**Hand-over after the visit: six-axis arc-welding robot arm**

The customer supplies welding equipment to builders of robot cells. Those builders bolt the arm to a plinth beside a positioner and weld steel frames and brackets with it. They need about 400 arms a year, complete with torch.

What they need:
- Reach 1.4 m to the wrist centre, payload 6 kg at the tool flange.
- Base swing of at least ±150°, wrist rolls ±170°, wrist bend 95° each way.
- At least 150°/s on the three main axes and 240°/s on the wrist axes.
- Repeatability ±0.1 mm at the wire.
- Under 180 kg with torch, for small workshop cranes.
- Plinths are fixed: four M16 anchors on a 360 mm square. The base, sockets included, may cover 450 x 650 mm.
- Torch for 350 A at 60% duty and 1.2 mm wire, with stock M6 contact tips. Cell builders bring a 50 mm² welding lead with a 10 mm lug, and a gas hose of 6 mm bore.
- Their control cabinet stays: six 200 V servo drives, 24 V for brakes, and a two-channel stop.

The arm works among clamps, in fume, spatter and grinding dust. Torch cables that catch on fixtures or wear out from twisting are their main complaint today. The torch cable and the torch's wear parts must be changed with the arm on its plinth.

When power fails, every axis must hold its pose, and the arm must know its position when power returns. A knock on the torch must stop the arm. ISO 10218-1 applies to arm and cabinet together.

Our side: machining, sheet metal, moulding, welding, finishing and electrical assembly, with regular foundries, forges and gear cutters, and catalogue suppliers for drives, bearings and seals.

**Design reasoning**

## What the reach and the payload ask

The links are 160 mm out to the shoulder, 580 mm to the elbow, then 160 mm up and 660 mm along to the wrist. Stretched out, that is 160 + 580 + √(160² + 660²) = 1,419 mm.

The worst hold is the arm stretched out level, with 6 kg at the flange on top of a 2 kg torch. I estimate about 480 N m at J2 and 171 N m at J3. J5 holds about 9.81 x (6 x 0.25 + 5 x 0.14 + 2 x 0.37) = 29 N m, counting a 5 kg wrist. J4 sees the same when the wrist is bent square. All are to be tested.

## Keeping the torch cable out of the clamps

The complaint about cables decides the layout. The cable runs straight through J4 and J6, and a free rotary coupling behind J4 lets it turn with them.

| Choice | Taken | Alternative | Why it loses |
|---|---|---|---|
| Torch cable | through 50 mm bores in J4 and J6 | loop over the forearm | the loop needs slack for both rolls and hangs among the clamps |
| J6 drive | motor 78 mm below the axis, gears round the bore | motor on the axis | its 40 mm frame fills the cable's way |
| Forearm and wrist | one-sided | fork | the cable bows 70 mm toward the free side; a mirrored beam would begin at 68 mm |
| J5 motor | in the forearm's root, 367.5 mm back, with a belt | at the pivot | 106 mm long, it would stand at least 70 mm beyond the belt cover |
| J1 drive | hollow reducer, motor beside it | motor on the axis | the harness would need an outside loop for 336° |
| J2 | no balancer | spring balancer | it needs swing room behind the arm; the motor gives 612 N m against 480 without one, but see the last section |

## Six drives

All motors have brakes and multi-turn encoders. Rated torque is motor torque x ratio x efficiency, or the reducer's rating (for J1 to J3 at 15 rpm) if that is lower.

| Axis | Demand | Motor | Ratio | Rated / peak, N m | Speed |
|---|---|---|---|---|---|
| J1 | about 66 kg m² to turn at full stretch, estimated | 750 W | 170 | 325 / 900 | 177°/s |
| J2 | 480 N m | 1,500 W | 153 | 412 / 1,030 | 176°/s |
| J3 | 171 N m | 750 W | 141 | 167 / 412 | 204°/s |
| J4 | 29 N m | 200 W | 89 | 40 / 120 | 396°/s |
| J5 | 29 N m | 100 W | 131 | 29 / 70 | 275°/s |
| J6 | 60 N x 0.044 m = 2.6 N m | 100 W | 52 | 13 / 30 | 591°/s |

At J1, 900 / 66 = 13.6 rad/s², so full speed takes about a quarter of a second.

J1 to J3 use cycloidal reducers, J4 and J5 strain-wave units. Their own main bearings carry the links. J6 has a planetary gearbox, a 68:88 gear pair and a crossed-roller bearing round the bore.

Six M14 hold the lower arm to J2's output. At peak torque each carries 1,030 / (6 x 0.048) = 3.6 kN, against about 7 kN of friction from a class 8.8 screw.

## Iron below, aluminium above

Base and lower arm are ductile iron. The base doesn't move, and the lower arm's mass lies close to J2. In the arm's 6 mm walls, iron is more than twice as stiff as aluminium. I put the turret casting at about 20 kg in aluminium; iron would add some 30 kg and break the weight limit.

400 a year justify sand-casting patterns, but not die-casting dies of this size. The links are hollow castings, so they need cores. Machining is limited to seats, joint faces and holes. Where the reducers' case screws thread into the aluminium, they reach at least two diameters deep.

| Pieces | Material | Process |
|---|---|---|
| Base, lower arm | ductile iron | sand-cast with cores, milled |
| Turret, elbow, forearm, wrist, cast covers | aluminium A356 | sand-cast, milled; covers drafted 2° or bevelled |
| Turret's flat covers, brackets, motor plates, cable saddles | mild steel S235 | laser-cut, some bent |
| Rear cover, J6 adapter, gear cap, bearing retainer | aluminium 6061-T6 | cover laser-cut, retainer turned, the others milled |
| Belt pulleys | aluminium 6061-T6 | turned, grooves milled |
| J1 pinion | 16MnCr5 | hobbed, case-hardened |
| J1 centre gear, J6 gears | 42CrMo4, tempered | finish-hobbed after tempering, so no quench moves the teeth |
| Tool flange, J1 sleeve | C45 | turned |
| Cable sleeves, liner, guide tube, coil tray | acetal | turned, sawn or laser-cut |
| J6 motor cover | PC-ABS V0 | moulded; sides lean 1.2 mm for release |
| Cover gaskets; J6 case seal | NBR rubber; foam | cut from sheet |
| Torch insulator, holder, nut | phenolic laminate | turned |
| Torch body, tip holder; nozzle | brass; copper | turned |

Motors, reducers, bearings, seals, belts, rotary coupling, crash mount and swan neck are bought.

## Wires that turn with the joints

Two sockets behind the base take the cabinet's plugs: 24 poles for power, all used, and 72 for signals and brakes, 56 used. They differ in size, so they can't be swapped.

At J1 the harness lies in a greased coil of about 1.4 turns on an acetal tray. Its free length is 1,270 mm, so 168° of swing is 132° per metre. At J5 a second coil of 620 mm lies on a guard over the pulley. Between them a 42 mm hose runs through the hollow lower arm.

The welding lead and gas hose are strapped to five saddles and end at the coupling's M10 stud and nipple. Four M6 holes on the elbow take a wire feeder, whose mass comes on top of the loads above.

## Dirt, knocks and overrun

Covers lie on gaskets; O-rings and lip seals, with flange sealant at J6, close the gear rooms of J1 to J3 and J6. Two laminate pieces insulate the torch from the flange. The crash mount gives at 12 N m, and its switch opens the stop circuit at 1.5°. J1, J2, J3 and J5 have polyurethane buffers just beyond their ranges. J4 and J6 turn more than a full circle, so only the controller limits them.

## Building it and getting back in

The turret goes onto the base with the J1 reducer; then follow lower arm, elbow, forearm and wrist. The harness is drawn in before most of the covers close. The forearm's wires part at two plug pairs in the elbow, so it comes off with the arm's harness in place. The J4 belt goes in through the rear opening. The torch cable is reached from the coupling, outside the rear cover. Three eyes on the turret take the sling.

## Check against the brief

| Target | Verdict |
|---|---|
| Reach 1.4 m | Met: 1,419 mm |
| Payload 6 kg | Missed as a continuous rating at full stretch: J2 480 against 412 N m, J3 171 against 167. Both are under half of peak. J5 has no margin, 29 against 29: wrist and torch must be weighed, and if they come out heavier, J5 needs a stronger motor, and above 31 N m a stronger reducer too |
| Travel | Met: J1 ±168° for ±150° (perhaps a few degrees less with stronger stops), J4 and J6 ±190° for ±170°, J5 110° and 130° for 95° |
| Speed | Met: slowest main axis 176°/s for 150, slowest wrist axis 275°/s for 240 |
| ±0.1 mm at the wire | To be tested. J6's gear pair and gearbox each allow about 0.03 mm of play there, and J1's gear pair about 0.06 mm at full stretch. If the test fails, these gears need less backlash |
| Under 180 kg | Likely, but not shown: about 161 kg from the model's volumes and the weights of the bought parts, some 10 kg more with the larger reducers, so about 171 kg, and more again where the castings grow round them; to be weighed |
| Plinth and base area | Met: 360 mm square, 408 x 573 mm of the 450 x 650 allowed |
| 350 A at 60% | To be tested for heat |
| M6 tips, wire, lead, gas hose | Met: M6 thread in the tip holder, 1.3 mm tip bore for 1.2 mm wire, M10 stud for the 10 mm lug, nipple with 7 mm barbs for the 6 mm hose |
| Customer's cabinet | Six 200 V motors and 24 V brakes suit it; encoder signals and plugs still to be tested with it |
| Torch cable that neither catches nor wears out from twisting | Not shown. The coupling lets it turn, but beside the forearm it lies open and bows 70 mm; catching on clamps and life in bending and turning are to be tested |
| Cable and wear parts changed on the plinth | Wear parts: met, nozzle and tip unscrew from the front. Cable: missed. It is reached from outside, but its two switch wires are soldered to the coupling and joined to the crash mount's lead. Both ends must get a plug before release, and the coupling's must fit in the 4 mm between the 16 mm cable and its 24 mm guide tube; to be tested |
| Fume, spatter and dust | To be tested |
| Hold without power | Brakes on all six axes; to be tested |
| Position kept | A lithium cell feeds the encoders; to be tested |
| Stop on a knock | To be tested. The crash switch has one contact, the cabinet's stop two channels: the customer must say whether a relay in the cabinet can open both, or the mount needs a second contact, with wires and coupling tracks for it |
| ISO 10218-1 | Missed at the stops, see below; the rest to be tested |
| 400 a year | Processes chosen for it; not costed |

The model still has the smaller J2 and J3 reducers, the weaker stops and buffers at J1 to J3, and switch wires without plugs.

Trade-offs that I accept, except the first two, which must change before release:
- Larger J2 and J3 reducers would cure the payload shortfall but add mass. Long holds at full stretch with 6 kg must be avoided until both joints have the next size up; J2's is to be picked with the heavier J3 unit and a wire feeder counted in, and its motor checked against the same load: it gives 5 x 153 x 0.8 = 612 N m.
- The stops are for an overrun under braking or a released brake, not for a full-speed crash. That is the weak point against the standard. J1 to J3 need stops and buffers that take full speed with 6 kg at full stretch, at J1 ½ x 66 x 3.09² = 315 J, more with the heavier J3 unit and a wire feeder, plus the motor's push; this may cost a few degrees of travel.
- There are no encoders on the joint outputs, so belt stretch and gear play go uncorrected.
- J1's coil is reached only from below, so changing it means lifting the arm off its plinth.
- Lower arm, elbow and forearm have heavy places where shrinkage voids can form. First castings are to be X-rayed there.

design.py (build123d, millimetres) builds the pieces and their assembly, and ends with product, the parts list, where each made piece names the folder of its shop programs. Its other words: bodies: what moves as one, the first standing still; joins: how the copies of a body hold; joints: a tree, each at 0 in the pose drawn; couples: gears, screws, belts and cables; cables: drawn only; order: each copy with the way it comes from, and how far; show: about six seconds of the product at work; stands: false if it is held, hung or bolted down; mounted: what a wall, door or bench holds; yearly: how many are made in a year; spec: the ratings, loads, sizes and flows of such a product; drives: what moves each axis; tools: tool points with their payload; harnesses: wires and cables with their ends, holds and runs, cut to length. Part 1 of 5:

FILE: design.py
"""Six-axis hollow-wrist arc welding robot: 1.4 m reach, 6 kg payload."""

import math
from dataclasses import dataclass
from functools import cache
from typing import NamedTuple

from build123d import *


# Outlines are corners (u, v) or (u, v, radius): (y, z) across X, (x, z) across Y, (x, y) across Z.
# Turned profiles are corners (diameter, station) or (diameter, station, chamfer). Spans are (from, to).
# Castings and covers have the origin of their link; turned and bought pieces have their own.

# ---------------------------------------------------------------- axes and pose
J2_X, J2_Z = 160, 425
ARM_LENGTH, ELBOW_OFFSET, FOREARM_LENGTH, TOOL_FACE = 580, 160, 660, 250
ARM_LEAN, FOREARM_RISE, TORCH_DIP = 44, 37.5, 24
J2, J4, J5 = (J2_X, J2_Z), (0, ELBOW_OFFSET), (FOREARM_LENGTH, 0)
# Travel from the upright arm, the level forearm and the straight wrist; forward and down count positive.
TRAVEL = {"J1": (-168, 168), "J2": (-90, 140), "J3": (-150, 78), "J4": (-190, 190), "J5": (-110, 130), "J6": (-190, 190)}
POSE = {"J1": 0, "J2": -ARM_LEAN, "J3": ARM_LEAN - FOREARM_RISE, "J4": 0, "J5": FOREARM_RISE + TORCH_DIP, "J6": 0}

# ---------------------------------------------------------------- standards and fits
PITCH = {3: 0.5, 4: 0.7, 5: 0.8, 6: 1, 8: 1.25, 10: 1.5, 12: 1.75, 14: 2, 16: 1.5}
TAP_DRILL = {3: 2.5, 4: 3.3, 5: 4.2, 6: 5, 8: 6.8, 10: 8.5, 12: 10.2, 14: 12, 16: 14.5}
CLEARANCE = {3: 3.4, 4: 4.5, 5: 5.5, 6: 6.6, 8: 9, 10: 11, 12: 13.5, 14: 15}
COUNTERBORE = {3: 6.5, 4: 8, 5: 10, 6: 11, 8: 15, 10: 18, 14: 24}
CAP_HEAD = {3: (5.5, 2.5), 4: (7, 3), 5: (8.5, 4), 6: (10, 5), 8: (13, 6), 10: (16, 8), 12: (18, 10), 14: (21, 12)}  # ISO 4762: head, key
BUTTON_HEAD = {3: (5.7, 2), 4: (7.6, 2.5), 5: (9.5, 3), 6: (10.5, 4)}  # ISO 7380
BUTTON_SEAT, SPOT_FACE = {5: 11}, 1.5  # spot face under a button head on a cast flange: diameter, depth
EDGE_BREAK = 0.3  # cut edges that a hand meets are broken by so much; it stays undrawn
LEAD_IN, SLIP, RUN = 0.5, 0.04, 0.1  # chamfer at seats; play on the diameter of pilots and of running faces
NIP = 0.2  # gap that is left, so that screws clamp a bearing's ring
PRESS = 0.02  # the hole of an m6 pin that only its fit keeps in is reamed so much under size
O_CORD, O_GROOVE = 2, (2.7, 1.5)  # O-ring in a pilot: cord; groove width and depth
SEAL_LEAD, SEAL_ANGLE = 2.5, 30  # taper at the mouth of a bore that an O-ring enters: length, and angle from the axis
O_STATION, CARRIER_O_STATION = 6, 4.5  # from a reducer's joint face to its O-ring
FACE_CORD, FACE_GROOVE = 1.5, (2.1, 1.15)  # the same under a flange
GASKET_T, GASKET = 1, 0.8  # flat gasket under a cover: as cut, and as squeezed
ZERO_PIN = 4  # at an axis's zero, a pin of this size passes through reamed holes in both its links

# ---------------------------------------------------------------- base
BASE_TOP, DECK_UNDER, J1_SEAT, J1_CARRIER_D, J1_SLEEVE_D = 145, 70, 88, 150, 45
J1_SEAT_RIM, TRAY_SEAT, TRAY_D, TRAY_T, TRAY_LEDGE = 99, 12, 338, 4, 314  # the harness's coil for J1 glides on the tray
DRUM = [(342, 5), (356, 5), (356, BASE_TOP), (236, BASE_TOP), (236, 85), (166, 85), (164, J1_SEAT_RIM), (0, J1_SEAT_RIM),
        (0, DECK_UNDER), (146, DECK_UNDER), (152, 76), (250, 76, 5), (250, 137, 4), (342, 137, 4),
        (342, TRAY_SEAT + 8), (TRAY_LEDGE, TRAY_SEAT + 8, 2), (TRAY_LEDGE, TRAY_SEAT), (342, TRAY_SEAT)]  # inner deck and ledge
ANCHOR_PITCH, ANCHOR_D, FOOT_HEIGHT, DOWEL_D = 360, 18, 26, 10  # for M16 anchors
FOOT = [(50, 200), (192, 200, 4), (208, 184, 4), (208, 156, 4), (196, 146, 4), (186, 146), (186, 116), (130, 116), (95, 146), (50, 166)]
FOOT_RIB, FOOT_RIB_Y = [(50, 20), (50, 138, 3), (82, 138, 5), (102, 56, 36), (166, 20)], (172, 200)
FOOT_WEB = [(52, 166), (52, 180), (80, 180), (80, 155)]
GUSSET, GUSSET_Y = [(124, 20), (124, 104), (137, 104, 4), (182, 20)], (120, 130)
SIDE_PAD, SIDE_PAD_Y, SIDE_PAD_HOLES = (50, 80, 2, 48), (196, 204), [(65, 13), (65, 36)]
TOE, TOE_Z, TOE_BLEND = (130, 186, -118, 118), (5, 15), 7
BOX_END, BOX_HALF, BOX_Z, BOX_WALL, BATTERY_SEAT = -300, 115, (20, 140), 6, 147
BOX_SIDE = [(BOX_END, BOX_Z[0]), (-120, BOX_Z[0]), (-120, BOX_Z[1]), (-222, BOX_Z[1]), (-232, BATTERY_SEAT - 3), (BOX_END, BATTERY_SEAT - 3)]
BOX_BLEND = [(-180, 110), (-180, 114), (-140, 116, 40), (-114, 135), (-114, 110)]
BOX_MOUTH = (-94, 94, 44, 126)
LID_RIM, LID_CROWN, LID_FLANGE, LID_DEPTH, COVER_WALL = (-112, 112, 24, 144), (-98, 98, 42, 128), 6, 36, 4
SOCKET_Y, SOCKET_Z = (74, -8), 85  # the power socket stands upright, and the signal socket lies beside it
SOCKET_BAY, SOCKET_BAY_DEPTH = (-67, 51, 30, 110), 10  # takes the signal socket, and is open below for its lever and for drips
BATTERY_BAY, BATTERY_HEIGHT, BATTERY_HOLE = (-297, -213, -95, 95), 25, (-255, 66)
BOARD_AT, BOARD_SIZE, BOARD_PITCH = (-255, -6, BATTERY_SEAT), (54, 104, 1.6), (44, 94)
CELL_HOLDER_PEGS = [(-7, 11.25), (-19, -35.25)]  # of an AA holder
J1_STOP, J1_STOP_PIN, J1_BUFFER = (-156, 0), (20, 50), (32, 18)  # place; diameter and length of the pin, and of the buffer on it
BASE_POST, BASE_POST_Z = (-126, -19), 60  # of the harness clip
J1_ZERO = (0, 164)
DRAIN, DRAIN_Z, DRAIN_PLUG, DRAIN_RIB = (0, 69), 79.5, 12, (-11, 11, 71, 88)  # J1's old grease leaves under the reducer, and out through the drum

# ---------------------------------------------------------------- turret
J1_FLANGE, J1_PILOT, J1_BEARING, J1_BEARING_Z, J1_SEAL = (114, 138), 182, (60, 78, 10), 180, (J1_SLEEVE_D, 60, 8)
J1_BEARING_SEAT = J1_BEARING[1] - 0.03  # N7; warmed to 80 degrees, it slips over the bearing, whose C3 clearance allows for two tight rings
DISC_TOP, GEAR_CASE_TOP, DECK, J1_MOTOR_Z = 176, 202, 290, 230
DISC = [(176, J1_FLANGE[1]), (228, J1_FLANGE[1]), (230, 166, 3), (386, 166, 3), (388, 147), (410, 147, 2), (410, DISC_TOP, 2),
        (252, DISC_TOP, 3), (248, GEAR_CASE_TOP, 4), (0, GEAR_CASE_TOP), (0, J1_BEARING_Z), (92, J1_BEARING_Z), (96, 187), (176, 187)]
WALL = 7
WELL, WELL_RIM = (-195, 52, -58, 58), (-195, 46, -73, 73)
HOOD_SEAT = DECK + 3
CABLE_BOX = [(-100, 188, 4), (-76, DISC_TOP), (68, DISC_TOP), (142, 220, 4), (142, 264, 4), (64, DECK, 8), (-54, DECK, 3), (-58, 273, 3), (-100, 273, 4)]
CABLE_ROOM = [(-93, 192, 4), (-74, 183, 4), (65, 183, 4), (135, 224, 4), (135, 259), (63, 283), (-48, 283, 3), (-52, 266, 3), (-93, 266, 4)]
CABLE_BOX_Y, SIDE_COVER_T = (-207, -40), 5
SIDE_COVER_HOLES = [(-93, 265), (-70, 185), (63, 184), (134, 250), (36, 282)]
REAR_BOX, REAR_BOX_Y, END_PLATE, END_WINDOW = (-190, -60, 204, DECK), (-147, -40), (-189, -129, 204, 290), (-175, -143, 222, 272)
END_PLATE_Y, PLATE_T = -150, 5
SADDLE_PAD, SADDLE_PAD_FLAT, SADDLE_PAD_T = (56, (-159, 247)), -168, 3  # the round pad under the end plate's saddle
UPRIGHT, UPRIGHT_HALF, RING = [(45, 170), (176, 170), (264, 368), (166, 408), (62, 408), (54, DECK), (45, DECK)], 45, (212, (167, 408))
UPRIGHT_ROOM = [(60, 210, 8), (180, 210, 8), (232, 332, 8), (160, 322), (67, 340, 8)]
UPRIGHT_EDGE = [(166, 170), (178, 170), (265, 368), (256, 380)]
FRONT_PAD = [(176, 182), (198, 182, 3), (233, 260, 5), (222, 280)]
UPRIGHT_RIBS = [[(104, 270), (126, 270), (114, 335), (94, 340)], [(132, 172), (140, 172), (140, 224), (132, 224)]]
REAR_STOP = [(12, 288), (12, 299.5, 2), (48, 302.5, 2), (48, 288)]  # both pads lie square to their bumpers
FRONT_STOP, STOP_Y = [(138, 220), (142, 220), (165, 233.5, 2), (142, 264), (138, 264)], (-161, -129)
STOP_STRUT, STOP_STRUT_Y = (25, 35, 181, 285), (-185, -132)  # carries the rear pad down to the disc
J1_LUG = (140, 198, -12, 12)  # meets the buffer at 170 degrees
J2_ZERO = (-47, 101)  # from the axis
J2_BOSS_D, J2_BOSS_Y, J2_FLANGE, J2_PILOT, J2_OUTPUT_D, J2_OUTPUT_Y, J2_MOTOR_Y = 204, -72, (-60, -36), 160, 135, -90, 56
J2_GREASE_ROOM = [(0, -40), (152, -40), (152, 34, 3), (0, 34)]
TURRET_TOOLING = [(-120, 130), (120, 130)]
EYE_AT = (-89, -106, DECK - 6)  # inboard of the lower arm's sweep
FAR_EYES = [(-90, 150, DISC_TOP + 20), (88, 10, 496)]  # the three legs of the sling stand round the centre of gravity
EYES = [EYE_AT, *FAR_EYES]
HOOD = [(-195, HOOD_SEAT), (-151, 369, 26), (-55, 384, 60), (0, 389, 60), (46, 389), (46, HOOD_SEAT)]
HOOD_HALF, HOOD_BEVEL, HOOD_FLANGE = 58, 15, 6
HOOD_FACETS = [([(-48, 298), (-8, 328), (46, 304), (46, 298)], 10), ([(-6, 332), (16, 346), (46, 336), (46, 308)], 7)]
HOOD_PANEL, HOOD_PANEL_RISE = [(-64, 396), (-30, 364), (46, 342), (46, 396)], 2
HOOD_DOME, HOOD_DOME_RADIUS, HOOD_DOME_RISE = (-70, 321), 38, 6
CONDUIT_D, FITTING_D, FITTING_PITCH, FITTING_GRIP = 42, 48, 62, 11

# ---------------------------------------------------------------- lower arm
HUB_D, TOP_HUB_D, ARM_WALL = 196, 150, 6
ARM_FRONT = [(96, 20), (76, 110), (65, 210), (61, 320), (60, 430), (66, 510), (74.5, 571)]
ARM_BACK = [(-97, 14), (-83, 110), (-76, 210), (-74, 320), (-73, 430), (-74, 510), (-75, 580)]
# Rows: z, middle x, outer face y and half width, inner face y and half width. Both faces run out in 45 degree bevels.
ARM_ROWS = [(-105, 0, -130, 100, -62, 110), (-30, 0, -137, 90, -62, 110), (45, 0, -167, 77, -66, 100), (120, -2, -206, 58, -92, 72),
            (195, -6, -225, 46, -122, 56), (270, -7, -229, 42, -132, 51), (345, -7, -229, 41, -131, 50), (420, -7, -221, 41, -114, 52),
            (495, -4, -182, 54, -72, 68), (570, 0, -131, 70, -56, 90), (665, 0, -117, 76, -54, 90)]
HUB_BACK, HUB_FLOOR, TOP_HUB_BACK, TOP_HUB_FLOOR = -75, -118, -68, -106
ZERO_BOSS_D = 20  # beside each hub
HUB_POCKET_D, HUB_POCKET = 162, [(-79, 18), (79, 18), (48, 140, 26), (-54, 140, 26)]
TOP_POCKET_D, TOP_POCKET = 124, [(-61.5, 572), (-50, 448, 14), (38, 448, 14), (61, 569)]
HUB_DISH_D, TOP_DISH_D, DISH_DEPTH, PLUG_DISH_D = 136, 102, 2, 18
# A cast groove across each reducer seat leads the grease from its plug to the output's open crank bores and its centre
GREASE_GROOVE, GREASE_WELL_D, GREASE_DEPTH = 32, 44, 6
J2_CRANKS, J3_CRANKS = (14, [(-36, 0), (36, 0)]), (10, [(0, ARM_LENGTH - 27.5), (0, ARM_LENGTH + 27.5)])  # bore and places
ARM_DUCT_Z = (92, 506)
BUMPER_D, BUMPER_HEIGHT, BUMPER_BLOCK = 24, 24, 32
BUMPER_THREAD, BUMPER_BLOCK_DEPTH = 11, {1: 18, -1: 19}  # by side: the rear blocks reach into the duct, and leave a floor under their holes
BUMPERS = [((88, -145, 135), 1), ((-88, -145, 135), -1), ((74, -138, 434), 1), ((-84, -102, 506), -1)]  # seat and side
ARM_HEEL, HEEL_Y = [(-66, 550.5), (-108, 532, 2), (-108, 514, 4), (-66, 490)], (-83, -70)  # the metal stop behind J3's rear bumper
J3_ZERO = (0, -92)  # from the axis
CLAMP_PADS = [(-8, -230, 194), (-9, -229, 408)]
CLAMP_PLATE, CLAMP_PLATE_HOLES, SADDLE_OFFSET = (78, 32), [(18, -9), (31, -8)], -13
CLAMP_PLATE_EYE = (11, (25, 5))
SADDLE_RISE, SADDLE_HALF, SADDLE_PITCH, SADDLE_WIDTH, SADDLE_T, SADDLE_BEND = 11, 25, 40, 16, 1.5, 2

# ---------------------------------------------------------------- elbow
BARREL_D, BARREL_Y, J3_FLANGE, J3_PILOT, J3_OUTPUT_D, J3_OUTPUT_Y, J3_MOTOR_Y = 162, (-65, 20), (-54, -34), 124, 105, -84, 68
J3_GREASE_ROOM = [(0, -40), (116, -40), (116, -10), (146, -10, 5), (146, 10, 5), (60, 10), (60, J3_MOTOR_Y), (0, J3_MOTOR_Y)]
ELBOW_BACK, ELBOW_FACE, J4_WALL, J4_CASE_D, J4_OUTPUT_D, J4_OUTPUT_X = 68, 168, (108, 118), 132, 160, (149, 173)
REAR_COVER_D, REAR_COVER_T, MOTOR_PLATE_T, BORE = 152, 5, 5, 50
REAR_COVER_X, REAR_COVER_FLAT, REAR_OPENING = (ELBOW_BACK - GASKET - REAR_COVER_T, ELBOW_BACK - GASKET), 66, (128, 61)  # the flat clears the J4 motor's plate
J4_ZERO = (-10, 103)  # from the axis
J4_HOUSING = [(0, ELBOW_BACK), (REAR_COVER_D, ELBOW_BACK), (REAR_COVER_D + 2, 112), (180, 132), (182, 146), (200, 148, 1), (200, ELBOW_FACE), (0, ELBOW_FACE)]
RISER, RISER_Y = [(30, -20), (70, 20), (70, 100), (165, 100), (165, 36, 6), (56, -62)], (-58, 42)
RISER_PADS, RISER_PAD_Y, RISER_PAD_HOLES = [(84, 102, -22, 4), (110, 126, 64, 86)], -64, [(94, -3), (94, -15)]
RISER_NECK = [(0, 60), (20, 83), (72, 86), (72, 0)]
RISER_POCKETS = [([(106, 0, 4), (150, 48, 4), (170, 38), (122, -12)], (-52, -42)),
                 ([(108, 32, 4), (138, 60, 4), (172, 56), (172, 36), (139, 0)], (-33, 33)),
                 ([(84, -44), (86, 12, 4), (101, 26, 4), (133, -6)], (-33, 33))]
MOTOR_LOBE, MOTOR_LOBE_POCKET = [(20, 30), (114, 30, 8), (114, 122, 20), (60, 186), (20, 186)], [(114, 20), (157, 20), (157, 84, 6), (114, 84, 6)]
LOBE_RIB = [(30, -34), (163, 28), (163, 36), (30, 36)]
ELBOW_BOX = [(38, 291, 6), (141, 291, 6), (146, 140), (164, 92, 4), (152, 76, 4), (43, 171, 8)]
ELBOW_BOX_Y, ELBOW_WALL = (-168, -90), 6
BACK_STOP, BACK_STOP_Y = [(59, 121), (75, 90, 2), (104, 92, 4), (112, 118), (80, 144)], (-110, -86)  # meets the rear bumper at 152.5 degrees
ELBOW_HEEL = [(64, 69, 2), (84, 90), (84, 98), (112, 98), (112, 66)]  # meets the arm's heel at 157 degrees
HEEL_HOLE = (97, 78)
ELBOW_LID_HOLES = [(45, 284), (134, 284), (49, 174), (151, 91)]
ELBOW_LID_CROWN, ELBOW_LID_RISE = [(48, 278), (136, 278), (139, 140), (104, 132), (53, 182)], 12
FEEDER_LUG, FEEDER_LUG_Y = [(-60, 0), (-92, 4, 4), (-108, 24, 4), (-101, 62, 4), (-76, 62), (-82, 80, 3), (-44, 82, 3), (-8, 70)], (-46, -20)
FEEDER_BRACKET, FEEDER_T = [(-143, 50, 3), (-108, 63), (-104, 70, 2), (-72, 60, 3), (-86, 20, 3), (-120, 21, 14)], 8
FEEDER_HOLES = [(-91, 53), (-98, 34)]
FEEDER_PAD, FEEDER_PAD_Z, FEEDER_PAD_HOLES = (-96, -56, -20, 19), (30, 62), (-88, -66, -8, 10)  # four M6 for the wire feeder, in line with J4
BELT_PITCH, BELT_WIDTH, BELT_BACK, PITCH_LINE = 5, 9, 1.6, 0.57  # HTD 5M
GROOVE_R, GROOVE_DEPTH, GROOVE_FLARE, GROOVE_TIP = 1.65, 2.2, 6, 0.5  # its pulley groove: root radius, depth, flank angle, tip radius
J4_TEETH, J4_BELT_SPAN, J4_MOTOR_ANGLE, J4_BELT_X = (28, 50), 111.1, 41, 93

# ---------------------------------------------------------------- forearm
FOREARM_BACK, FOREARM_DISC = 170, 185
FOREARM_HUB = [(0, FOREARM_BACK), (196, FOREARM_BACK), (196, FOREARM_DISC, 3), (134, FOREARM_DISC, 3), (124, 198), (76, 222), (72, 232), (0, 232)]
TIP_D, BEAM_FACE, ROOT_FACE, BEAM_INNER, ROOT_END = 96, -117, -128, -68, 372
BRIDGE, BRIDGE_UNDER = [(362, -52), (378, -44), (378, 103), (362, 106)], -113  # spans the belt at the step, so that each cover has a closed rim
FOREARM_SIDE = [(213, 112, 6), (357, 112, 20), (669.7, 47), (651, -47.1), (450, -8, 60), (334, -72, 12), (230, -70, 8)]
FOREARM_PLAN = [(200, ROOT_FACE), (ROOT_END, ROOT_FACE), (ROOT_END, BEAM_FACE), (720, BEAM_FACE), (720, BEAM_INNER), (575, BEAM_INNER, 100),
                (428, -40, 60), (337, 38, 8), (200, 38)]
HUB_RIB, HUB_RIB_HALF = [(180, 40), (180, 88), (190, 88, 3), (215, 62), (215, 40)], 6
HUB_BOSS = (11, 4)
FOREARM_CHIN = [(0, -74), (40, -74), (40, -34)]
FOREARM_LUG = [(232, -60), (236, -76, 2), (264, -76, 2), (266, -60)]
TIP_LUG, TIP_LUG_Y = (646, 678, -52, -38), (-83, -70)
HARNESS_WINDOW = (264, 312, -16, 16)
GUIDE_TUBE, GUIDE_TUBE_X, BORE_GROMMET_X = (24, 28), (62, 335), (318, 333)  # parts the torch cable from the motor leads, and keeps dust out
J5_STOP, J5_STOP_PIN, J5_BUFFER = (604, 10), (12, 40), (18, 22)  # meets the wrist 4 degrees beyond each end of its range
J5_ZERO = (-39, 0)  # from the axis
GUARD_Y, GUARD_T, GUARD_D = -112, 1.5, 80  # the harness's coil for J5 lies on the guard
ROOT_ROOM, ROOT_FLOOR = [(222, 104, 14), (356, 104, 6), (408, 93, 6), (408, -20, 6), (331, -64, 6), (236, -62, 14)], -34
FOREARM_POCKETS = [[(240, -62, 5), (330, -63, 5), (380, -34, 3), (238, -34, 5)], [(336, 34, 5), (400, 34, 5), (400, 94, 5), (336, 104, 5)]]
FOREARM_TOOLING = [(256, -48), (320, -48), (352, 84), (384, 50), (540, 22)]
ROOT_BOSS_WEB = [(359, -38), (367, -38), (367, -50), (359, -55)]
BEAM_ROOM, BEAM_FLOOR = [(380, 100), (614, 51.5, 6), (596, -29, 6), (448, 0, 60), (380, -38)], -75
MOTOR_ROOM, J5_PLATE_Y = (226, 328, 44, 102), -84
J5_TEETH, J5_BELT_SPAN, J5_BELT_SLOPE, J5_BELT_Y = (24, 26), 367.5, 11.5, -105.5
J5_FLANGE, J5_CASE_D, J5_OUTPUT_D, J5_OUTPUT_Y, J5_SLEEVE_D = (-90, -84), 68, 62, -62, 16
BELT_COVER = [(ROOT_END + 1, 108.4, 4), (669.7, 47), (651, -47.1), (450, -8, 60), (ROOT_END + 1, -50.2, 4)]
BELT_COVER_BEVEL, BELT_COVER_RIM = 16, 5
BELT_SPIGOT, BELT_SPIGOT_HOLE = (8.5, 4), (9, 4.5)  # diameter and length: the cover's tapped bosses reach into the forearm, and place cover and gasket
ROOT_COVER = [(213, 112, 6), (357, 112, 20), (524, 68, 8), (526, 3, 8), (442, 17, 30), (376, -24, 8), (371, -51, 4), (334, -72, 12), (230, -70, 8)]
ROOT_COVER_PANEL = [(216, 100), (362, 100), (364, 28), (223, 28)]
ROOT_COVER_HOLES, ROOT_COVER_TIP_HOLES = [(220, 105), (343, 106), (363, -38), (238, -60)], [(417, 80), (515, 58), (517, 13), (415, 30)]

# ---------------------------------------------------------------- wrist
WRIST_HUB_D, WRIST_HUB_Y, WRIST_FACE, WRIST_INNER, WRIST_HALF = 84, -65, -55, -28, 38
J6_MODULE, J6_TEETH, J6_GEAR_X = 1, (68, 88), (207, 217)
J6_DROP = J6_MODULE * sum(J6_TEETH) / 2
HEAD_D, GEAR_CASE_D, HEAD_X, GEAR_CASE_BACK, GEAR_FLOOR = 108, 90, (199, 218), 142, 205
WRIST_WEB = [(-50, -30), (-28, -30), (-8, -40), (-8, -60), (-38, -60)]
WRIST_LUG, WRIST_LUG_Y = (198, 216, 30, 42), (-53, -30)
WRIST_CHANNEL, WRIST_FLOOR = (56, 192, -27, 27), -34
WRIST_WAY = (-51, WRIST_FLOOR + 1, -7.5, 7.5, 3)  # cored for J6's leads, from the J5 sleeve to the channel
J5_SLEEVE_SEAT_END = WRIST_WAY[0] + 4  # bored on past the way's round corners, so that the leads meet no fin
# J6's leads stay inside: a duct in the web, the dry room round the gearhead, and a port through case and adapter into the motor's cover
LEAD_DUCT, LEAD_DUCT_X = [(-46, -18), (-36, -18), (-12, -42), (-12, -52), (-22, -52), (-46, -27)], (152, 173)
LEAD_DUCT_ROOF, LEAD_DUCT_FLARE = [(-32, -32), (-32, -14), (-2, -36), (-8, -42)], [(130, -25), (158, -25), (158, -35)]
LEAD_PORT = (10, (30, -J6_DROP))
WRIST_COVER, WRIST_COVER_CROWN, WRIST_COVER_RISE = (45, 216, -37, 37), (50, 194, -24, 24), 9
GEARHEAD_D, GEARHEAD_X, GEARHEAD_FLANGE, GEARHEAD_SHAFT, GEARHEAD_KEY, J6_HUB = 44, (138, 197), (64, 3), 14, 5, 6
CASE_SEAL, CASE_SEAL_T = (GEARHEAD_D - 0.4, 56, 20), 6  # foam between gear case and adapter: bore, and diameters round gearhead and port
ADAPTER, J6_MOTOR_X = (-28, 44, -28 - J6_DROP, 28 - J6_DROP, 4), 112
MOTOR_COVER_X, MOTOR_COVER_WALL = (3, J6_MOTOR_X - GASKET), 3
MOTOR_COVER_HALF = [(42, 13, 7), (25.5, 13, 2), (25.5, 25.5, 10), (-25.5, 25.5, 13)]  # from the motor's axis
MOTOR_COVER_TAPER = 1.2  # draft
BORE_SEAL, SEAL_BOSS_X, J5_COLLAR = (55, 63, 5), HEAD_X[0] - 4, (24, 1.5)
CAP_T, CAP_BOSS_RISE, RETAINER_X, J6_BEARING, J6_SEAL, RETAINER_T = 5, 8, 241, (70, 86, 8), (75, 85, 4), 7
CAP_BOSS, CAP_DRAIN = (30, (0, -J6_DROP - 4)), (-19, -J6_DROP - 20)
# The first dowel places the gear cap. The second only clocks it, in a slot that points at the first, with this travel each way
CAP_DOWEL_CIRCLE, CAP_DOWEL_ANGLE, CAP_SLOT_TRAVEL, CAP_DOWEL_X = 100, 30, 0.5, (HEAD_X[1], HEAD_X[1] + 6)
CAP_FACE, SPIGOT_JOINT = RETAINER_X - NIP, 3  # ring gear and flange both centre in the bearing
TOOL_CIRCLE, TOOL_CLOCK = 61, 15  # screw circle of the hollow flange; angle of its dowel and of J6's zero lines
ZERO_LINE, ZERO_LINE_DEPTH = 1, 0.5

# ---------------------------------------------------------------- torch
SPIGOT, MOUNT_PILOT, HOLDER_PILOT = 3, 44, 40  # each piece of the stack centres in the next, and a dowel clocks it
INSULATOR = [(MOUNT_PILOT, -SPIGOT, 0.5), (BORE - SLIP, -SPIGOT, 0.5), (BORE - SLIP, 0), (84, 0, 0.5), (84, 14, 1), (MOUNT_PILOT, 14, 0.5)]
MOUNT = [(34, -SPIGOT, 0.5), (MOUNT_PILOT - SLIP, -SPIGOT, 0.5), (MOUNT_PILOT - SLIP, 0), (82, 0, 1), (82, 22), (81, 22.5), (82, 23), (82, 30),
         (79, 32), (79, 40, 0.5), (50, 40), (50, 30), (34, 30)]
MOUNT_BALL, MOUNT_BALL_Z, MOUNT_GAP, MOUNT_TILT = 52, 30, 4, 5.5  # the ring gives way about this ball in a crash
MOUNT_RING = [(30, -14), (44, -14), (44, 0), (82, 0, 1), (82, 6, 1), (HOLDER_PILOT - SLIP, 6), (HOLDER_PILOT - SLIP, 6 + SPIGOT, 0.5), (30, 6 + SPIGOT)]
BODY_SHOULDER, NECK_SOCKET, NECK_KEY_Z, NECK_SCREW_Z, NECK_FLAT = 46, (24, 32), 35, 40, 7.2  # stations from the holder's back, and the radius of the neck's flat
NECK_D, NECK_LEGS, NECK_BEND, NECK_RADIUS = 16, (164, 9), 22, 70
NECK_BORE, CONDUCTOR_D, JACKET_BORE, NECK_FOOT, JACKET_START = 6, 12, 14, 56, 60  # copper inside PTFE inside a dead steel jacket
HOLDER = [(HOLDER_PILOT, 0, 0.5), (77, 0, 1), (77, 12, 2), (66, 18), (64, 22), (56, 52), (48, 58), (24, 58), (24, BODY_SHOULDER, 0.5), (HOLDER_PILOT, BODY_SHOULDER)]
HOLDER_GROOVE = (59, (18, 22))
TORCH_BODY = [(7.5, 0), (14, 0, 0.8), (14, 14), (20, 14, 0.5), (20, 28), (38, 28, 0.5), (38, BODY_SHOULDER), (24 - SLIP, BODY_SHOULDER), (24 - SLIP, 58), (24, 58.5),
              (24, 78, 1.2), (7.5, 78)]  # the torch cable's union nut goes on its tail
TORCH_NUT = [(24, 0, 0.5), (43, 0, 1), (43, 19, 1), (37, 19), (34, 40, 3), (16.2, 40, 0.5), (16.2, 26), (24, 26)]
SEAT_JACKET, SEAT_SHOULDER, SEAT_END = 20, 33, 45
NOZZLE_SEAT = [(NECK_D, 0), (25, 0, 2), (25, 31, 0.5), (22, 31), (22, SEAT_SHOULDER), (20, SEAT_SHOULDER), (20, SEAT_END, 0.7), (NECK_D, SEAT_END)]
NOZZLE_BUSH = (13.2, 18.8, 3.9)  # shut in behind the nozzle's shoulder, it keeps spatter off the end of the insulation
NOZZLE = [(20.5, 0), (25, 0, 1), (25, 30), (17, 64), (14, 64), (17.5, 34), (17.5, 16), (20, 16), (20, 3), (20.5, 3)]
TIP_HOLDER, LINER_D = [(5, 0), (10, 0, 1), (10, 14), (13, 14), (13, 36, 1), (5, 36)], 3.5  # the gas flows round the wire's liner
TIP_FLATS, TIP_FLATS_Z = 11, 28  # for a spanner
SWIVEL_NOSE, SWIVEL_D, SWIVEL_CORE, SWIVEL_FACE, SWIVEL_JOINT, SWIVEL_PORTS, SWIVEL_END = 33, 40, 26, 4, 24, 34, 47
POWER_STUD = [(0, 0), (18, 0), (18, 22), (10, 22), (10, 40, 1), (0, 40)]  # M10, for the lug of a 50 mm2 welding lead
STUD_BOOT, BOOT_SLOT = [(0, 20), (16.8, 20), (16.8, 3), (20.4, 3), (20.4, 0), (24, 0), (24, 22, 2), (0, 22)], (-8, 8, 0, 4)  # the slot lets the lug out
GAS_NIPPLE = [(0, 0), (10, 0), (10, 23), (6, 23), (6, 27), (7, 27), (6, 32), (7, 32), (5.5, 38), (0, 38)]  # for a hose of 6 mm bore
WIRE_INLET, WIRE_GUIDE, INLET_NUT = (12, 1, 10), 5, (15, 8, 2)  # M12 x 1 and its length; its union nut holds the feeder's guide tube: flats, thread, cap


class Bulkhead(NamedTuple):
    """A heavy-duty bulkhead housing of series B with its DD crimp insert. Pairs are width and length."""
    size: str
    poles: int
    cut_out: tuple
    pitch: tuple
    flange: tuple
    body: tuple
    insert: tuple
    grams: int


POWER_SOCKET = Bulkhead("6B", 24, (36, 50), (32, 70), (43, 80), (43, 60), (33, 46), 190)
SIGNAL_SOCKET = Bulkhead("16B", 72, (36, 84), (32, 103), (43, 113), (43, 93), (33, 80), 300)


class Motor(NamedTuple):
    """An AC servo with brake and absolute encoder. Its flange is at z = 0, its shaft along +z, its sockets on +x."""
    watts: int
    torque: float
    frame: int
    pilot: int
    circle: int
    screw: int
    shaft: int
    reach: int
    key: int
    flange: int
    body: int
    length: int
    grams: int
    socket_rise: int = 4


SERVO_1500 = Motor(1500, 5.0, 110, 95, 130, 8, 19, 55, 6, 12, 212, 236, 8000, 1)
SERVO_750 = Motor(750, 2.39, 80, 70, 90, 5, 19, 35, 6, 8, 112, 130, 3000)
SERVO_200 = Motor(200, 0.64, 60, 50, 70, 4, 14, 30, 5, 8, 94, 116, 1250)
SERVO_100 = Motor(100, 0.32, 40, 30, 46, 3, 8, 25, 3, 6, 86, 106, 600)
SEALED_MOTORS, MOTOR_SEAL, MOTOR_SEAL_Z = (SERVO_1500, SERVO_750), (30, 5), -2  # their shafts stand in grease, which a lip seal keeps from the brake
J1_MODULE, J1_TEETH, J1_GEAR_Z = 1.25, (18, 94), (162, 174)
J1_MOTOR = (-J1_MODULE * sum(J1_TEETH) / 2, 0)
J4_MOTOR = (J4_BELT_SPAN * math.sin(math.radians(J4_MOTOR_ANGLE)), ELBOW_OFFSET - J4_BELT_SPAN * math.cos(math.radians(J4_MOTOR_ANGLE)))
J5_MOTOR = (FOREARM_LENGTH - J5_BELT_SPAN * math.cos(math.radians(J5_BELT_SLOPE)), J5_BELT_SPAN * math.sin(math.radians(J5_BELT_SLOPE)))
J6_MOTOR = (0, -J6_DROP)
REDUCTION = {"J1": 32.54, "J2": 153, "J3": 141, "J4": 50, "J5": 121, "J6": 40}  # of the bought reducers, seen from their motors
BACKLASH = {J1_MODULE: 0.03, J6_MODULE: 0.015}  # off the teeth of each gear of a pair
EFFICIENCY = {"J1": 0.8, "J2": 0.8, "J3": 0.8, "J4": 0.7, "J5": 0.7, "J6": 0.8}

# ---------------------------------------------------------------- frames of the links
GROUND = Location()
ARM = Pos(J2_X, 0, J2_Z) * Rot(0, -ARM_LEAN, 0)
ELBOW = Pos((ARM * Pos(0, 0, ARM_LENGTH)).position) * Rot(0, -FOREARM_RISE, 0)
FOREARM = ELBOW * Pos(0, 0, ELBOW_OFFSET)
WRIST = Pos((FOREARM * Pos(FOREARM_LENGTH, 0, 0)).position) * Rot(0, TORCH_DIP, 0)
FRAME = {"base": GROUND, "turret": GROUND, "lower arm": ARM, "elbow": ELBOW, "forearm": FOREARM, "wrist": WRIST, "flange": WRIST, "torch": WRIST, "swivel": ELBOW}
WAY = {"+X": Vector(1, 0, 0), "-X": Vector(-1, 0, 0), "+Y": Vector(0, 1, 0), "-Y": Vector(0, -1, 0), "+Z": Vector(0, 0, 1), "-Z": Vector(0, 0, -1)}


# ================================================================ sketches and features
def point(axis, station, at=(0, 0)):
    u, v = at[:2]
    return Vector({"X": (station, u, v), "Y": (u, station, v), "Z": (u, v, station)}[axis[-1]])


def across(axis, station):
    return {"X": Plane.YZ.offset(station), "Y": Plane.XZ.offset(-station), "Z": Plane.XY.offset(station)}[axis[-1]]


def seat(way, station=0, at=(0, 0), x=None):
    """The place of a piece whose own z points that way."""
    return Plane(point(way, station, at), x_dir=WAY.get(x, x) or across(way, 0).x_dir, z_dir=WAY[way]).location


def circle_of(count, d, start=0, at=(0, 0)):
    turns = [math.radians(start + 360 * k / count) for k in range(count)]
    return [(at[0] + d / 2 * math.cos(t), at[1] + d / 2 * math.sin(t)) for t in turns]


def corners(u0, u1, v0, v1, r=0):
    return [(u0, v0, r), (u1, v0, r), (u1, v1, r), (u0, v1, r)]


def centred(width, height, at=(0, 0), r=0):
    return corners(at[0] - width / 2, at[0] + width / 2, at[1] - height / 2, at[1] + height / 2, r)


def flipped(points, su=1, sv=1):
    return [(su * p[0], sv * p[1], *p[2:]) for p in points]


def anticlockwise(points):
    return sum(a[0] * b[1] - b[0] * a[1] for a, b in zip(points, points[1:] + points[:1])) > 0


def inset(points, by):
    """The outline moved inward: by one distance, or by one for the side that follows each corner."""
    by = by if isinstance(by, list) else [by] * len(points)
    hand, moved = 1 if anticlockwise(points) else -1, []
    for k, p in enumerate(points):
        here = Vector(p[:2])
        a, b = (here - Vector(points[k - 1][:2])).normalized(), (Vector(points[(k + 1) % len(points)][:2]) - here).normalized()
        turn = a.cross(b).Z * hand
        new = here + (b * by[k - 1] - a * by[k]) / turn
        moved.append((new.X, new.Y, max(p[2] - math.copysign(1, turn) * by[k], 1.5) if p[2:] and p[2] else 0))
    return moved


def outline(points, bevel=False):
    """A sketch through the corners, each rounded (or chamfered) by its third number."""
    points = points if anticlockwise(points) else points[::-1]
    with BuildSketch() as sketch:
        Polygon(*[p[:2] for p in points], align=None)
        for u, v, size in [p for p in points if p[2:] and p[2]]:
            (chamfer if bevel else fillet)(sketch.vertices().sort_by_distance((u, v, 0))[0], size)
    return sketch.sketch


def shape_of(*parts):
    """One sketch of outlines and of circles (diameter, centre)."""
    with BuildSketch() as sketch:
        for part in parts:
            if isinstance(part, tuple):
                with Locations(part[1][:2]):
                    Circle(part[0] / 2)
            else:
                add(outline(part) if isinstance(part, list) else part)
    return sketch.sketch


def wrapped(d1, at1, d2, at2):
    """Two circles and the tangents between them."""
    a, b = Vector(at1), Vector(at2)
    along = (b - a).normalized()
    left, right = (along.rotate(Axis.Z, side * math.degrees(math.acos((d1 - d2) / 2 / (b - a).length))) for side in (1, -1))
    with BuildSketch() as sketch:
        with BuildLine():
            ThreePointArc(a + left * d1 / 2, a - along * d1 / 2, a + right * d1 / 2)
            Line(a + right * d1 / 2, b + right * d2 / 2)
            ThreePointArc(b + right * d2 / 2, b + along * d2 / 2, b + left * d2 / 2)
            Line(b + left * d2 / 2, a + left * d1 / 2)
        make_face()
    return sketch.sketch


def less(sketch, *parts):
    with BuildSketch() as rest:
        add(sketch)
        add(shape_of(*parts), mode=Mode.SUBTRACT)
    return rest.sketch


def shifted(at, by):
    return at[0] + by[0], at[1] + by[1]


def prism(axis, span, *parts, edge=0):
    """A sketch extruded over a span, with the edges of both ends rounded."""
    with BuildPart() as body:
        extrude(across(axis, span[0]) * shape_of(*parts), span[1] - span[0], dir=WAY["+" + axis])
        if edge:
            ends = body.edges().group_by(getattr(Axis, axis))
            fillet(ends[0] + ends[-1], edge)
    return body.part


def revolved(profile):
    return solid_of_revolution(tuple(profile))


@cache
def solid_of_revolution(profile):
    with BuildPart() as body:
        revolve(Plane.XZ * outline([(p[0] / 2, *p[1:]) for p in profile], bevel=True), Axis.Z)
    return body.part


def tapered(axis, *levels):
    """A solid with straight flanks through levels (station, outlines and circles)."""
    with BuildPart() as body:
        loft([across(axis, station) * shape_of(*parts).face() for station, *parts in levels], ruled=True)
    return body.part


def pad(axis, span, *parts, edge=0):
    add(prism(axis, span, *parts, edge=edge))


def pocket(axis, span, *parts, edge=0):
    add(prism(axis, span, *parts, edge=edge), mode=Mode.SUBTRACT)


def cut(*solids):
    add(list(solids), mode=Mode.SUBTRACT)


def tube(bore, d, z0, z1, edge=0):
    return [(bore, z0), (d, z0, edge), (d, z1, edge), (bore, z1)]


def length_of(profile):
    return max(p[1] for p in profile)


class Bore(NamedTuple):
    """A machined hole from its mouth inward. Kinds: drill, blind (with the drill's point), sink (flat floor), ream, tap, nut (tapped through), port (the same, fine, for a taper plug), seat (bored, with a lead-in), seal (with a taper for an O-ring), relief (with neither)."""
    at: Vector
    along: Vector
    d: float
    depth: float
    kind: str

    @property
    def pitch(self):
        return PLUG_PITCH if self.kind == "port" else PITCH[self.d]

    @property
    def drilled(self):
        return self.depth + 3 * self.pitch if self.kind == "tap" else self.depth

    @property
    def lead_in(self):
        """Width and length."""
        return (SEAL_LEAD * math.tan(math.radians(SEAL_ANGLE)), SEAL_LEAD) if self.kind == "seal" else (LEAD_IN, LEAD_IN)

    def profile(self):
        if self.kind == "tap":
            return [(0, 0), (self.d, 0), (self.d, self.depth), (TAP_DRILL[self.d], self.depth), (TAP_DRILL[self.d], self.drilled), (0, self.drilled)]
        if self.kind == "blind":
            return [(0, 0), (self.d, 0), (self.d, self.depth), (0, self.depth + 0.3 * self.d)]
        if self.kind in ("seat", "seal"):
            return [(0, 0), (self.d + 2 * self.lead_in[0], 0), (self.d, self.lead_in[1]), (self.d, self.depth), (0, self.depth)]
        return tube(0, self.d, 0, self.depth)


def bores(kind, axis, span, d, *spots):
    along = WAY[("+" if span[1] > span[0] else "-") + axis]
    return [Bore(point(axis, span[0], at), along, d, abs(span[1] - span[0]), kind) for at in spots or [(0, 0)]]


def sealed_seat(axis, span, d, *spots):
    """A pilot's seat, with the recess for an O-ring under the flange."""
    floor = span[0] + math.copysign(FACE_GROOVE[1], span[1] - span[0])
    return bores("relief", axis, (span[0], floor), d + 2 * FACE_GROOVE[0], *spots) + bores("seat", axis, (floor, span[1]), d, *spots)


def carried(place, spot):
    return (place * Pos(spot)).position


def aimed(place, way):
    return carried(place, way) - place.position


def seen_from(place, holes):
    """Holes of a link, in the coordinates of the piece at that place."""
    return [h._replace(at=carried(place.inverse(), h.at), along=aimed(place.inverse(), h.along)) for h in holes]


def drill(holes):
    for kinds in (("seat", "seal"), ("relief", "sink"), ("drill", "blind", "ream"), ("tap", "nut", "port")):
        if tools := [Plane(h.at, z_dir=h.along) * revolved(h.profile()) for h in holes if h.kind in kinds]:
            cut(*tools)


def turned(profile, holes=()):
    with BuildPart() as piece:
        add(revolved(profile))
        drill(holes)
    return piece.part


ALL_SCREWS = []

@dataclass(eq=False)
class Screws:
    """Like screws on one joint face, whose z points to their heads. They clamp grip, and sit sink deep in a counterbore."""
    link: str
    face: Location
    spots: list
    d: int
    length: int
    grip: float
    sink: float = 0
    standard: str = "ISO4762"

    def __post_init__(self):
        self.piece = {"ISO4762": "Screw", "ISO7380": "Button screw", "ISO4026": "Set screw"}[self.standard] + f" M{self.d}x{self.length}"
        before = sum(len(other.spots) for other in ALL_SCREWS if other.piece == self.piece)
        self.copies = [f"{self.piece}-{before + k + 1}" for k in range(len(self.spots))]
        self.up = aimed(self.face, WAY["+Z"])
        ALL_SCREWS.append(self)

    def holes(self, height, d, depth, kind):
        return [Bore(carried(self.face, (*spot[:2], height)), -self.up, d, depth, kind) for spot in self.spots]

    def clear(self):
        seats = BUTTON_SEAT if self.standard == "ISO7380" else COUNTERBORE
        sinks = self.holes(self.grip + self.sink, seats[self.d], self.sink, "sink") if self.sink else []
        return sinks + self.holes(self.grip, CLEARANCE[self.d], self.grip, "drill")

    def taps(self, through=0):
        return self.holes(0, self.d, through or self.length - self.grip + math.ceil(1.5 * PITCH[self.d]), "nut" if through else "tap")


# ================================================================ places of the fitted pieces, each in its link
def on_slope(a, b, share, y):
    """A place on the wall from corner a to corner b of a side outline, with z to the right of that way."""
    along = (point("Y", 0, b) - point("Y", 0, a))
    return Plane(point("Y", y, a) + along * share, x_dir=(0, 1, 0), z_dir=(along.Z, 0, -along.X)).location


def hub_circle(outer, inner, spread, start, at=(0, 0)):
    """The output screws of a two-crank cycloidal reducer: two rows of three."""
    return [p for d, turn in ((outer, -spread), (inner, 0), (outer, spread)) for p in circle_of(2, d, start + turn, at)]


def beside_belt(x, offset):
    return x, (FOREARM_LENGTH - x) * math.tan(math.radians(J5_BELT_SLOPE)) + offset


def belt_cover_bosses(offset):
    return [beside_belt(x, side * offset) for x in (484, 590) for side in (-1, 1)]


def rear_outline(d, flat):
    """A circle about J4, cut flat toward its motor."""
    beyond = Pos(J4) * Rot(0, 0, J4_MOTOR_ANGLE - 90) * outline(corners(flat, d, -d, d))
    return less(shape_of((d, J4)), beyond)


LID_FACE = BOX_END - LID_DEPTH
SOCKET_BAY_FLOOR = LID_FACE + SOCKET_BAY_DEPTH
SOCKETS = {POWER_SOCKET: seat("-X", LID_FACE, (SOCKET_Y[0], SOCKET_Z)), SIGNAL_SOCKET: seat("-X", SOCKET_BAY_FLOOR, (SOCKET_Y[1], SOCKET_Z), "+Z")}
J4_PLATE_X = ELBOW_BACK - REAR_COVER_T
J4_PLATE = corners(-44, 44, -33, 44, 6)[:3] + [(-12, 44, 6), (-44, 16, 6)]
J4_MOTOR_PAD = [(y + J4_MOTOR[0], z + J4_MOTOR[1], r) for y, z, r in J4_PLATE[:3] + [(0, 44, 6), (-44, 6, 6)]]
J4_BELT_WAY = (point("X", 0, J4_MOTOR) - point("X", 0, J4)).normalized()
J5_BELT_WAY = (point("Y", 0, J5_MOTOR) - point("Y", 0, J5)).normalized()
MOTOR_AT = {
    "J1": seat("-Z", J1_MOTOR_Z, J1_MOTOR), "J2": seat("-Y", J2_MOTOR_Y, J2, "+Z"), "J3": seat("-Y", J3_MOTOR_Y, x="-X"),
    "J4": seat("+X", J4_PLATE_X - MOTOR_PLATE_T, J4_MOTOR), "J5": seat("-Y", J5_PLATE_Y, J5_MOTOR, "-X"), "J6": seat("+X", J6_MOTOR_X, J6_MOTOR),
}
MOTOR = {"J1": SERVO_750, "J2": SERVO_1500, "J3": SERVO_750, "J4": SERVO_200, "J5": SERVO_100, "J6": SERVO_100}
MOTOR_LINK = {"J1": "turret", "J2": "turret", "J3": "elbow", "J4": "elbow", "J5": "forearm", "J6": "wrist"}
FRAME |= {f"{axis} {part}": FRAME[link] for axis, link in MOTOR_LINK.items() for part in ("rotor", "input")}
J2_AXIS, J3_AXIS, J4_AXIS, J5_AXIS = seat("+Y", 0, J2), seat("+Y", 0, (0, ARM_LENGTH)), seat("+X", 0, J4), seat("+Y", 0, J5)
ALONG_X, ALONG_Y = seat("+X"), seat("+Y")

PINION_FOOT, PINION_FACE, PINION_NECK, PINION_LENGTH = J1_GEAR_Z[0] - 1, 14, 30, 64
PINION_FLOOR = J1_MOTOR_Z - SERVO_750.reach - PINION_FOOT
J1_PINION_AT = seat("+Z", PINION_FOOT, J1_MOTOR)
PULLEY_FACE = 11
PULLEY_AT = {"J4 motor": seat("-X", J4_BELT_X + PULLEY_FACE / 2, J4_MOTOR), "J4": seat("+X", J4_BELT_X - PULLEY_FACE / 2, J4),
             "J5 motor": seat("+Y", J5_BELT_Y - PULLEY_FACE / 2, J5_MOTOR, "-X"), "J5": seat("+Y", J5_BELT_Y - PULLEY_FACE / 2, J5)}
# Teeth, bore, hub diameter, hub length, key width.
PULLEY = {"J4 motor": (J4_TEETH[0], SERVO_200.shaft, 50, 18, SERVO_200.key), "J4": (J4_TEETH[1], 64, 82, 9, 0),
          "J5 motor": (J5_TEETH[0], SERVO_100.shaft, 41, 10, SERVO_100.key), "J5": (J5_TEETH[1], 25, 44, 6.5, 0)}
SHAFT_FLAT = 0.5

SIDE_COVER_Y, END_PLATE_FACE = CABLE_BOX_Y[0] - GASKET - SIDE_COVER_T, END_PLATE_Y - GASKET - PLATE_T
TURRET_FITTING = on_slope(CABLE_BOX[4], CABLE_BOX[5], 0.5, -160) * Pos(0, 0, -WALL)
ELBOW_FITTING = on_slope(ELBOW_BOX[5], ELBOW_BOX[4], 0.38, -136) * Rot(0, 0, 90) * Pos(0, 0, -ELBOW_WALL)
ARM_HOLDER, HOLDER_RISE, ARM_HOLDER_PAD = seat("-Y", -142, (-7, 300)), 38, -129
CLAMP_PLATES = [seat("-Y", y, (x, z)) for x, y, z in CLAMP_PADS]
TURRET_BRACKET_AT = seat("-Y", SIDE_COVER_Y, (82, 248)) * Rot(0, 0, -20)
TURRET_BRACKET, TURRET_BRACKET_LIP = [(-44, 16), (44, 16), (44, -14, 3), (-10, -14, 4), (-22, -54, 3), (-44, -54, 3)], 26
TONGUE_AT, TONGUE, TONGUE_LIP = seat("-Y", END_PLATE_FACE, (-178, 230)), [(-8, 14), (8, 14), (8, -11, 2), (-8, -11, 2)], 32
SADDLES = [("turret", seat("-Y", END_PLATE_FACE - SADDLE_PAD_T, SADDLE_PAD[1], "+Z")), ("turret", TURRET_BRACKET_AT * Pos(-33, -26, PLATE_T) * Rot(0, 0, 90)),
           *[("lower arm", plate * Pos(SADDLE_OFFSET, 0, PLATE_T)) for plate in CLAMP_PLATES],
           ("elbow", seat("-Y", ELBOW_BOX_Y[0] - COVER_WALL - ELBOW_LID_RISE, (92, 240)) * Rot(0, 0, 52))]
# Harness clips: link, bundle diameter, and the place of the screw, with the cable along x on its -y side
CLIPS = {
    "base": ("base", 14, seat("-Z", BASE_POST_Z, BASE_POST) * Rot(0, 0, 60)), "turret": ("turret", 14, seat("+Z", 244, (17, -38), "-Y")),
    "elbow": ("elbow", 8, seat("-Y", -104, (100, 236), "-Z")), "root": ("forearm", 8, seat("-Y", -46, (352, 10))),
    "beam": ("forearm", 5, seat("-Y", -82, beside_belt(430, 12))), "tip": ("forearm", 5, seat("-Y", GUARD_Y - GUARD_T, beside_belt(574, 6))),
    "wrist": ("wrist", 5, seat("-Y", -39, (84, 12))), "J5 lead": ("forearm", 5, seat("-Y", -46, (288, -28))),
    "J2 lead": ("turret", 8, seat("+Y", 55, (76, 372), "-Z")), "J3 lead": ("elbow", 8, seat("-X", 60, (86, 138))),
}
CLIP_SIZES = {"Large clip": 14, "Clip": 8, "Small clip": 5}
CLIP_T, CLIP_WIDTH, CLIP_TAB = 1.5, 12, 9
GLANDS, GLAND_THREAD = {"turret": seat("+Y", WELL[3], (12, 262)), "elbow": seat("+Y", ELBOW_BOX_Y[1], (57, 236))}, 16

FLANGE_BACK = RETAINER_X - J6_BEARING[2]
MOUNT_X = TOOL_FACE + length_of(INSULATOR)
RING_X = MOUNT_X + length_of(MOUNT) + MOUNT_GAP
HOLDER_X = RING_X + length_of(MOUNT_RING) - SPIGOT
NUT_X, NECK_X = HOLDER_X + length_of(HOLDER), HOLDER_X + NECK_SOCKET[0]
NECK_END = Pos(NECK_LEGS[0], 0, -NECK_RADIUS) * Rot(0, NECK_BEND, 0) * Pos(NECK_LEGS[1], 0, NECK_RADIUS) * ALONG_X
NOZZLE_SEAT_AT = Pos(NECK_X, 0, 0) * NECK_END
NOZZLE_AT, NOZZLE_BUSH_AT = NOZZLE_SEAT_AT * Pos(0, 0, SEAT_SHOULDER), NOZZLE_SEAT_AT * Pos(0, 0, SEAT_END)
TIP_HOLDER_AT = NOZZLE_BUSH_AT * Pos(0, 0, -TIP_HOLDER[2][1])
TIP_AT, TIP_LENGTH = TIP_HOLDER_AT * Pos(0, 0, length_of(TIP_HOLDER)), 28

# ================================================================ screws
# All go in with medium thread locker, which also seals those that reach into a gear room; it is listed as no join
BUTTON, GRUB = {"standard": "ISO7380"}, {"standard": "ISO4026"}
J1_CARRIER_SCREWS = Screws("base", seat("-Z", J1_SEAT), circle_of(9, 112), 10, 35, J1_SEAT - DECK_UNDER)
J1_SLEEVE_SCREWS = Screws("base", seat("-Z", DECK_UNDER), circle_of(3, 60), 4, 12, 4)
TRAY_SCREWS = Screws("base", seat("-Z", TRAY_SEAT), circle_of(6, TRAY_D - 13, 30), 4, 10, TRAY_T, **BUTTON)
LOCK_WASHER, LUG_T = (5.3, 10, 0.6), 1  # DIN 6798 A
EARTH_SCREW = Screws("base", seat("-X", -270, (78, 60)), [(0, 0)], 5, 10, LOCK_WASHER[2] + LUG_T)
LID_SCREWS = Screws("base", seat("-X", BOX_END, (0, 84)), centred(210, 104) + [(-105, 0), (105, 0)], 5, 14, LID_FLANGE - SPOT_FACE, SPOT_FACE, **BUTTON)
SOCKET_SCREWS = [Screws("base", place, centred(*socket.pitch), 4, 10, 4) for socket, place in SOCKETS.items()]
BOARD_SCREWS = Screws("base", Pos(BOARD_AT), centred(*BOARD_PITCH), 3, 8, BOARD_SIZE[2])
BATTERY_SCREWS = Screws("base", seat("+Z", BATTERY_SEAT), inset(corners(*BATTERY_BAY), 8), 4, 25, BATTERY_HEIGHT - 7, 7)

J1_CASE_SCREWS = Screws("turret", seat("-Z", J1_FLANGE[1]), circle_of(8, 204, 22.5), 10, 45, J1_FLANGE[1] - J1_FLANGE[0])
CENTRE_GEAR_SCREWS = Screws("J1 input", seat("+Z", J1_GEAR_Z[0]), circle_of(6, 76), 5, 12, 6.5, 5.5)
J1_PINION_SCREW = Screws("J1 rotor", MOTOR_AT["J1"] * Pos(0, 0, SERVO_750.reach), [(0, 0)], 5, 45, PINION_FLOOR)
INPUT_GEAR_FLOOR = 10
INPUT_GEAR_SCREWS = {axis: Screws(f"{axis} rotor", MOTOR_AT[axis] * Pos(0, 0, MOTOR[axis].reach), [(0, 0)], 5, 20, INPUT_GEAR_FLOOR, 110) for axis in ("J2", "J3")}
INPUT_GEAR_SCREWS["J6"] = Screws("J6 rotor", MOTOR_AT["J6"] * seat("-X", -SERVO_100.shaft / 2, (0, 14)), [(0, 0)], 3, 4, 4, **GRUB)
J2_CASE_SCREWS = Screws("turret", seat("-Y", J2_FLANGE[1], J2), circle_of(16, 175, 11.25), 8, 40, J2_FLANGE[1] - J2_FLANGE[0])
MOTOR_SCREWS = {axis: Screws(MOTOR_LINK[axis], MOTOR_AT[axis] * Rot(180, 0, 0), circle_of(4, MOTOR[axis].circle, 45), MOTOR[axis].screw, length, MOTOR[axis].flange)
                for axis, length in {"J1": 18, "J2": 25, "J3": 18, "J4": 12, "J5": 10, "J6": 12}.items()}
HOOD_SCREWS = Screws("turret", seat("+Z", HOOD_SEAT), [(-170, -66), (-105, -66), (-170, 66), (20, 66)], 5, 14, HOOD_FLANGE - SPOT_FACE, SPOT_FACE, **BUTTON)
SIDE_COVER_SCREWS = Screws("turret", seat("-Y", CABLE_BOX_Y[0]), SIDE_COVER_HOLES, 4, 12, GASKET + SIDE_COVER_T, **BUTTON)
END_PLATE_SCREWS = Screws("turret", seat("-Y", END_PLATE_Y), inset(corners(*END_PLATE), 8), 4, 12, GASKET + PLATE_T, **BUTTON)
TURRET_BRACKET_SCREWS = Screws("turret", TURRET_BRACKET_AT, [(-19, 2), (32, 2)], 5, 10, PLATE_T, **BUTTON)
TONGUE_SCREWS = Screws("turret", TONGUE_AT, [(0, -5), (0, 5)], 4, 6, SADDLE_T, **BUTTON)
# The J2 motor's two plugs differ in size, and each nose has one corner cut: length, width, nose
ANGLE_PLUGS, PLUG_HEIGHT, PLUG_NOSE = {"power": (30, 22, (16, 12)), "encoder": (24, 14, (10, 8))}, 9, 5


def socket_stations(m):
    return {"power": -round(m.body * 0.72), "encoder": -(m.body + m.length) / 2}


def socket_place(axis, kind):
    return FRAME[MOTOR_LINK[axis]] * MOTOR_AT[axis] * Pos(MOTOR[axis].frame / 2 + MOTOR[axis].socket_rise, 0, socket_stations(MOTOR[axis])[kind])


PLUG_SCREWS = {kind: Screws("turret", socket_place("J2", kind) * ALONG_X, centred(length - 7, width - 7)[::2], 3, 14, PLUG_HEIGHT) for kind, (length, width, nose) in ANGLE_PLUGS.items()}
FITTING_SCREWS = {link: Screws(link, place, circle_of(2, FITTING_PITCH), 4, 16, wall, **BUTTON)
                  for link, place, wall in (("turret", TURRET_FITTING, WALL), ("elbow", ELBOW_FITTING, ELBOW_WALL))}
SADDLE_SCREWS = [Screws(link, place * Pos(0, 0, -under), circle_of(2, SADDLE_PITCH), 4, length, SADDLE_T + under, **BUTTON)
                 for (link, place), length, under in zip(SADDLES, (10, 6, 6, 6, 8), (SADDLE_PAD_T, 0, 0, 0, 0))]
CLIP_SCREWS = {name: Screws(link, place, [(0, 0)], 4, 10 if name == "tip" else 8, CLIP_T, **BUTTON) for name, (link, d, place) in CLIPS.items()}
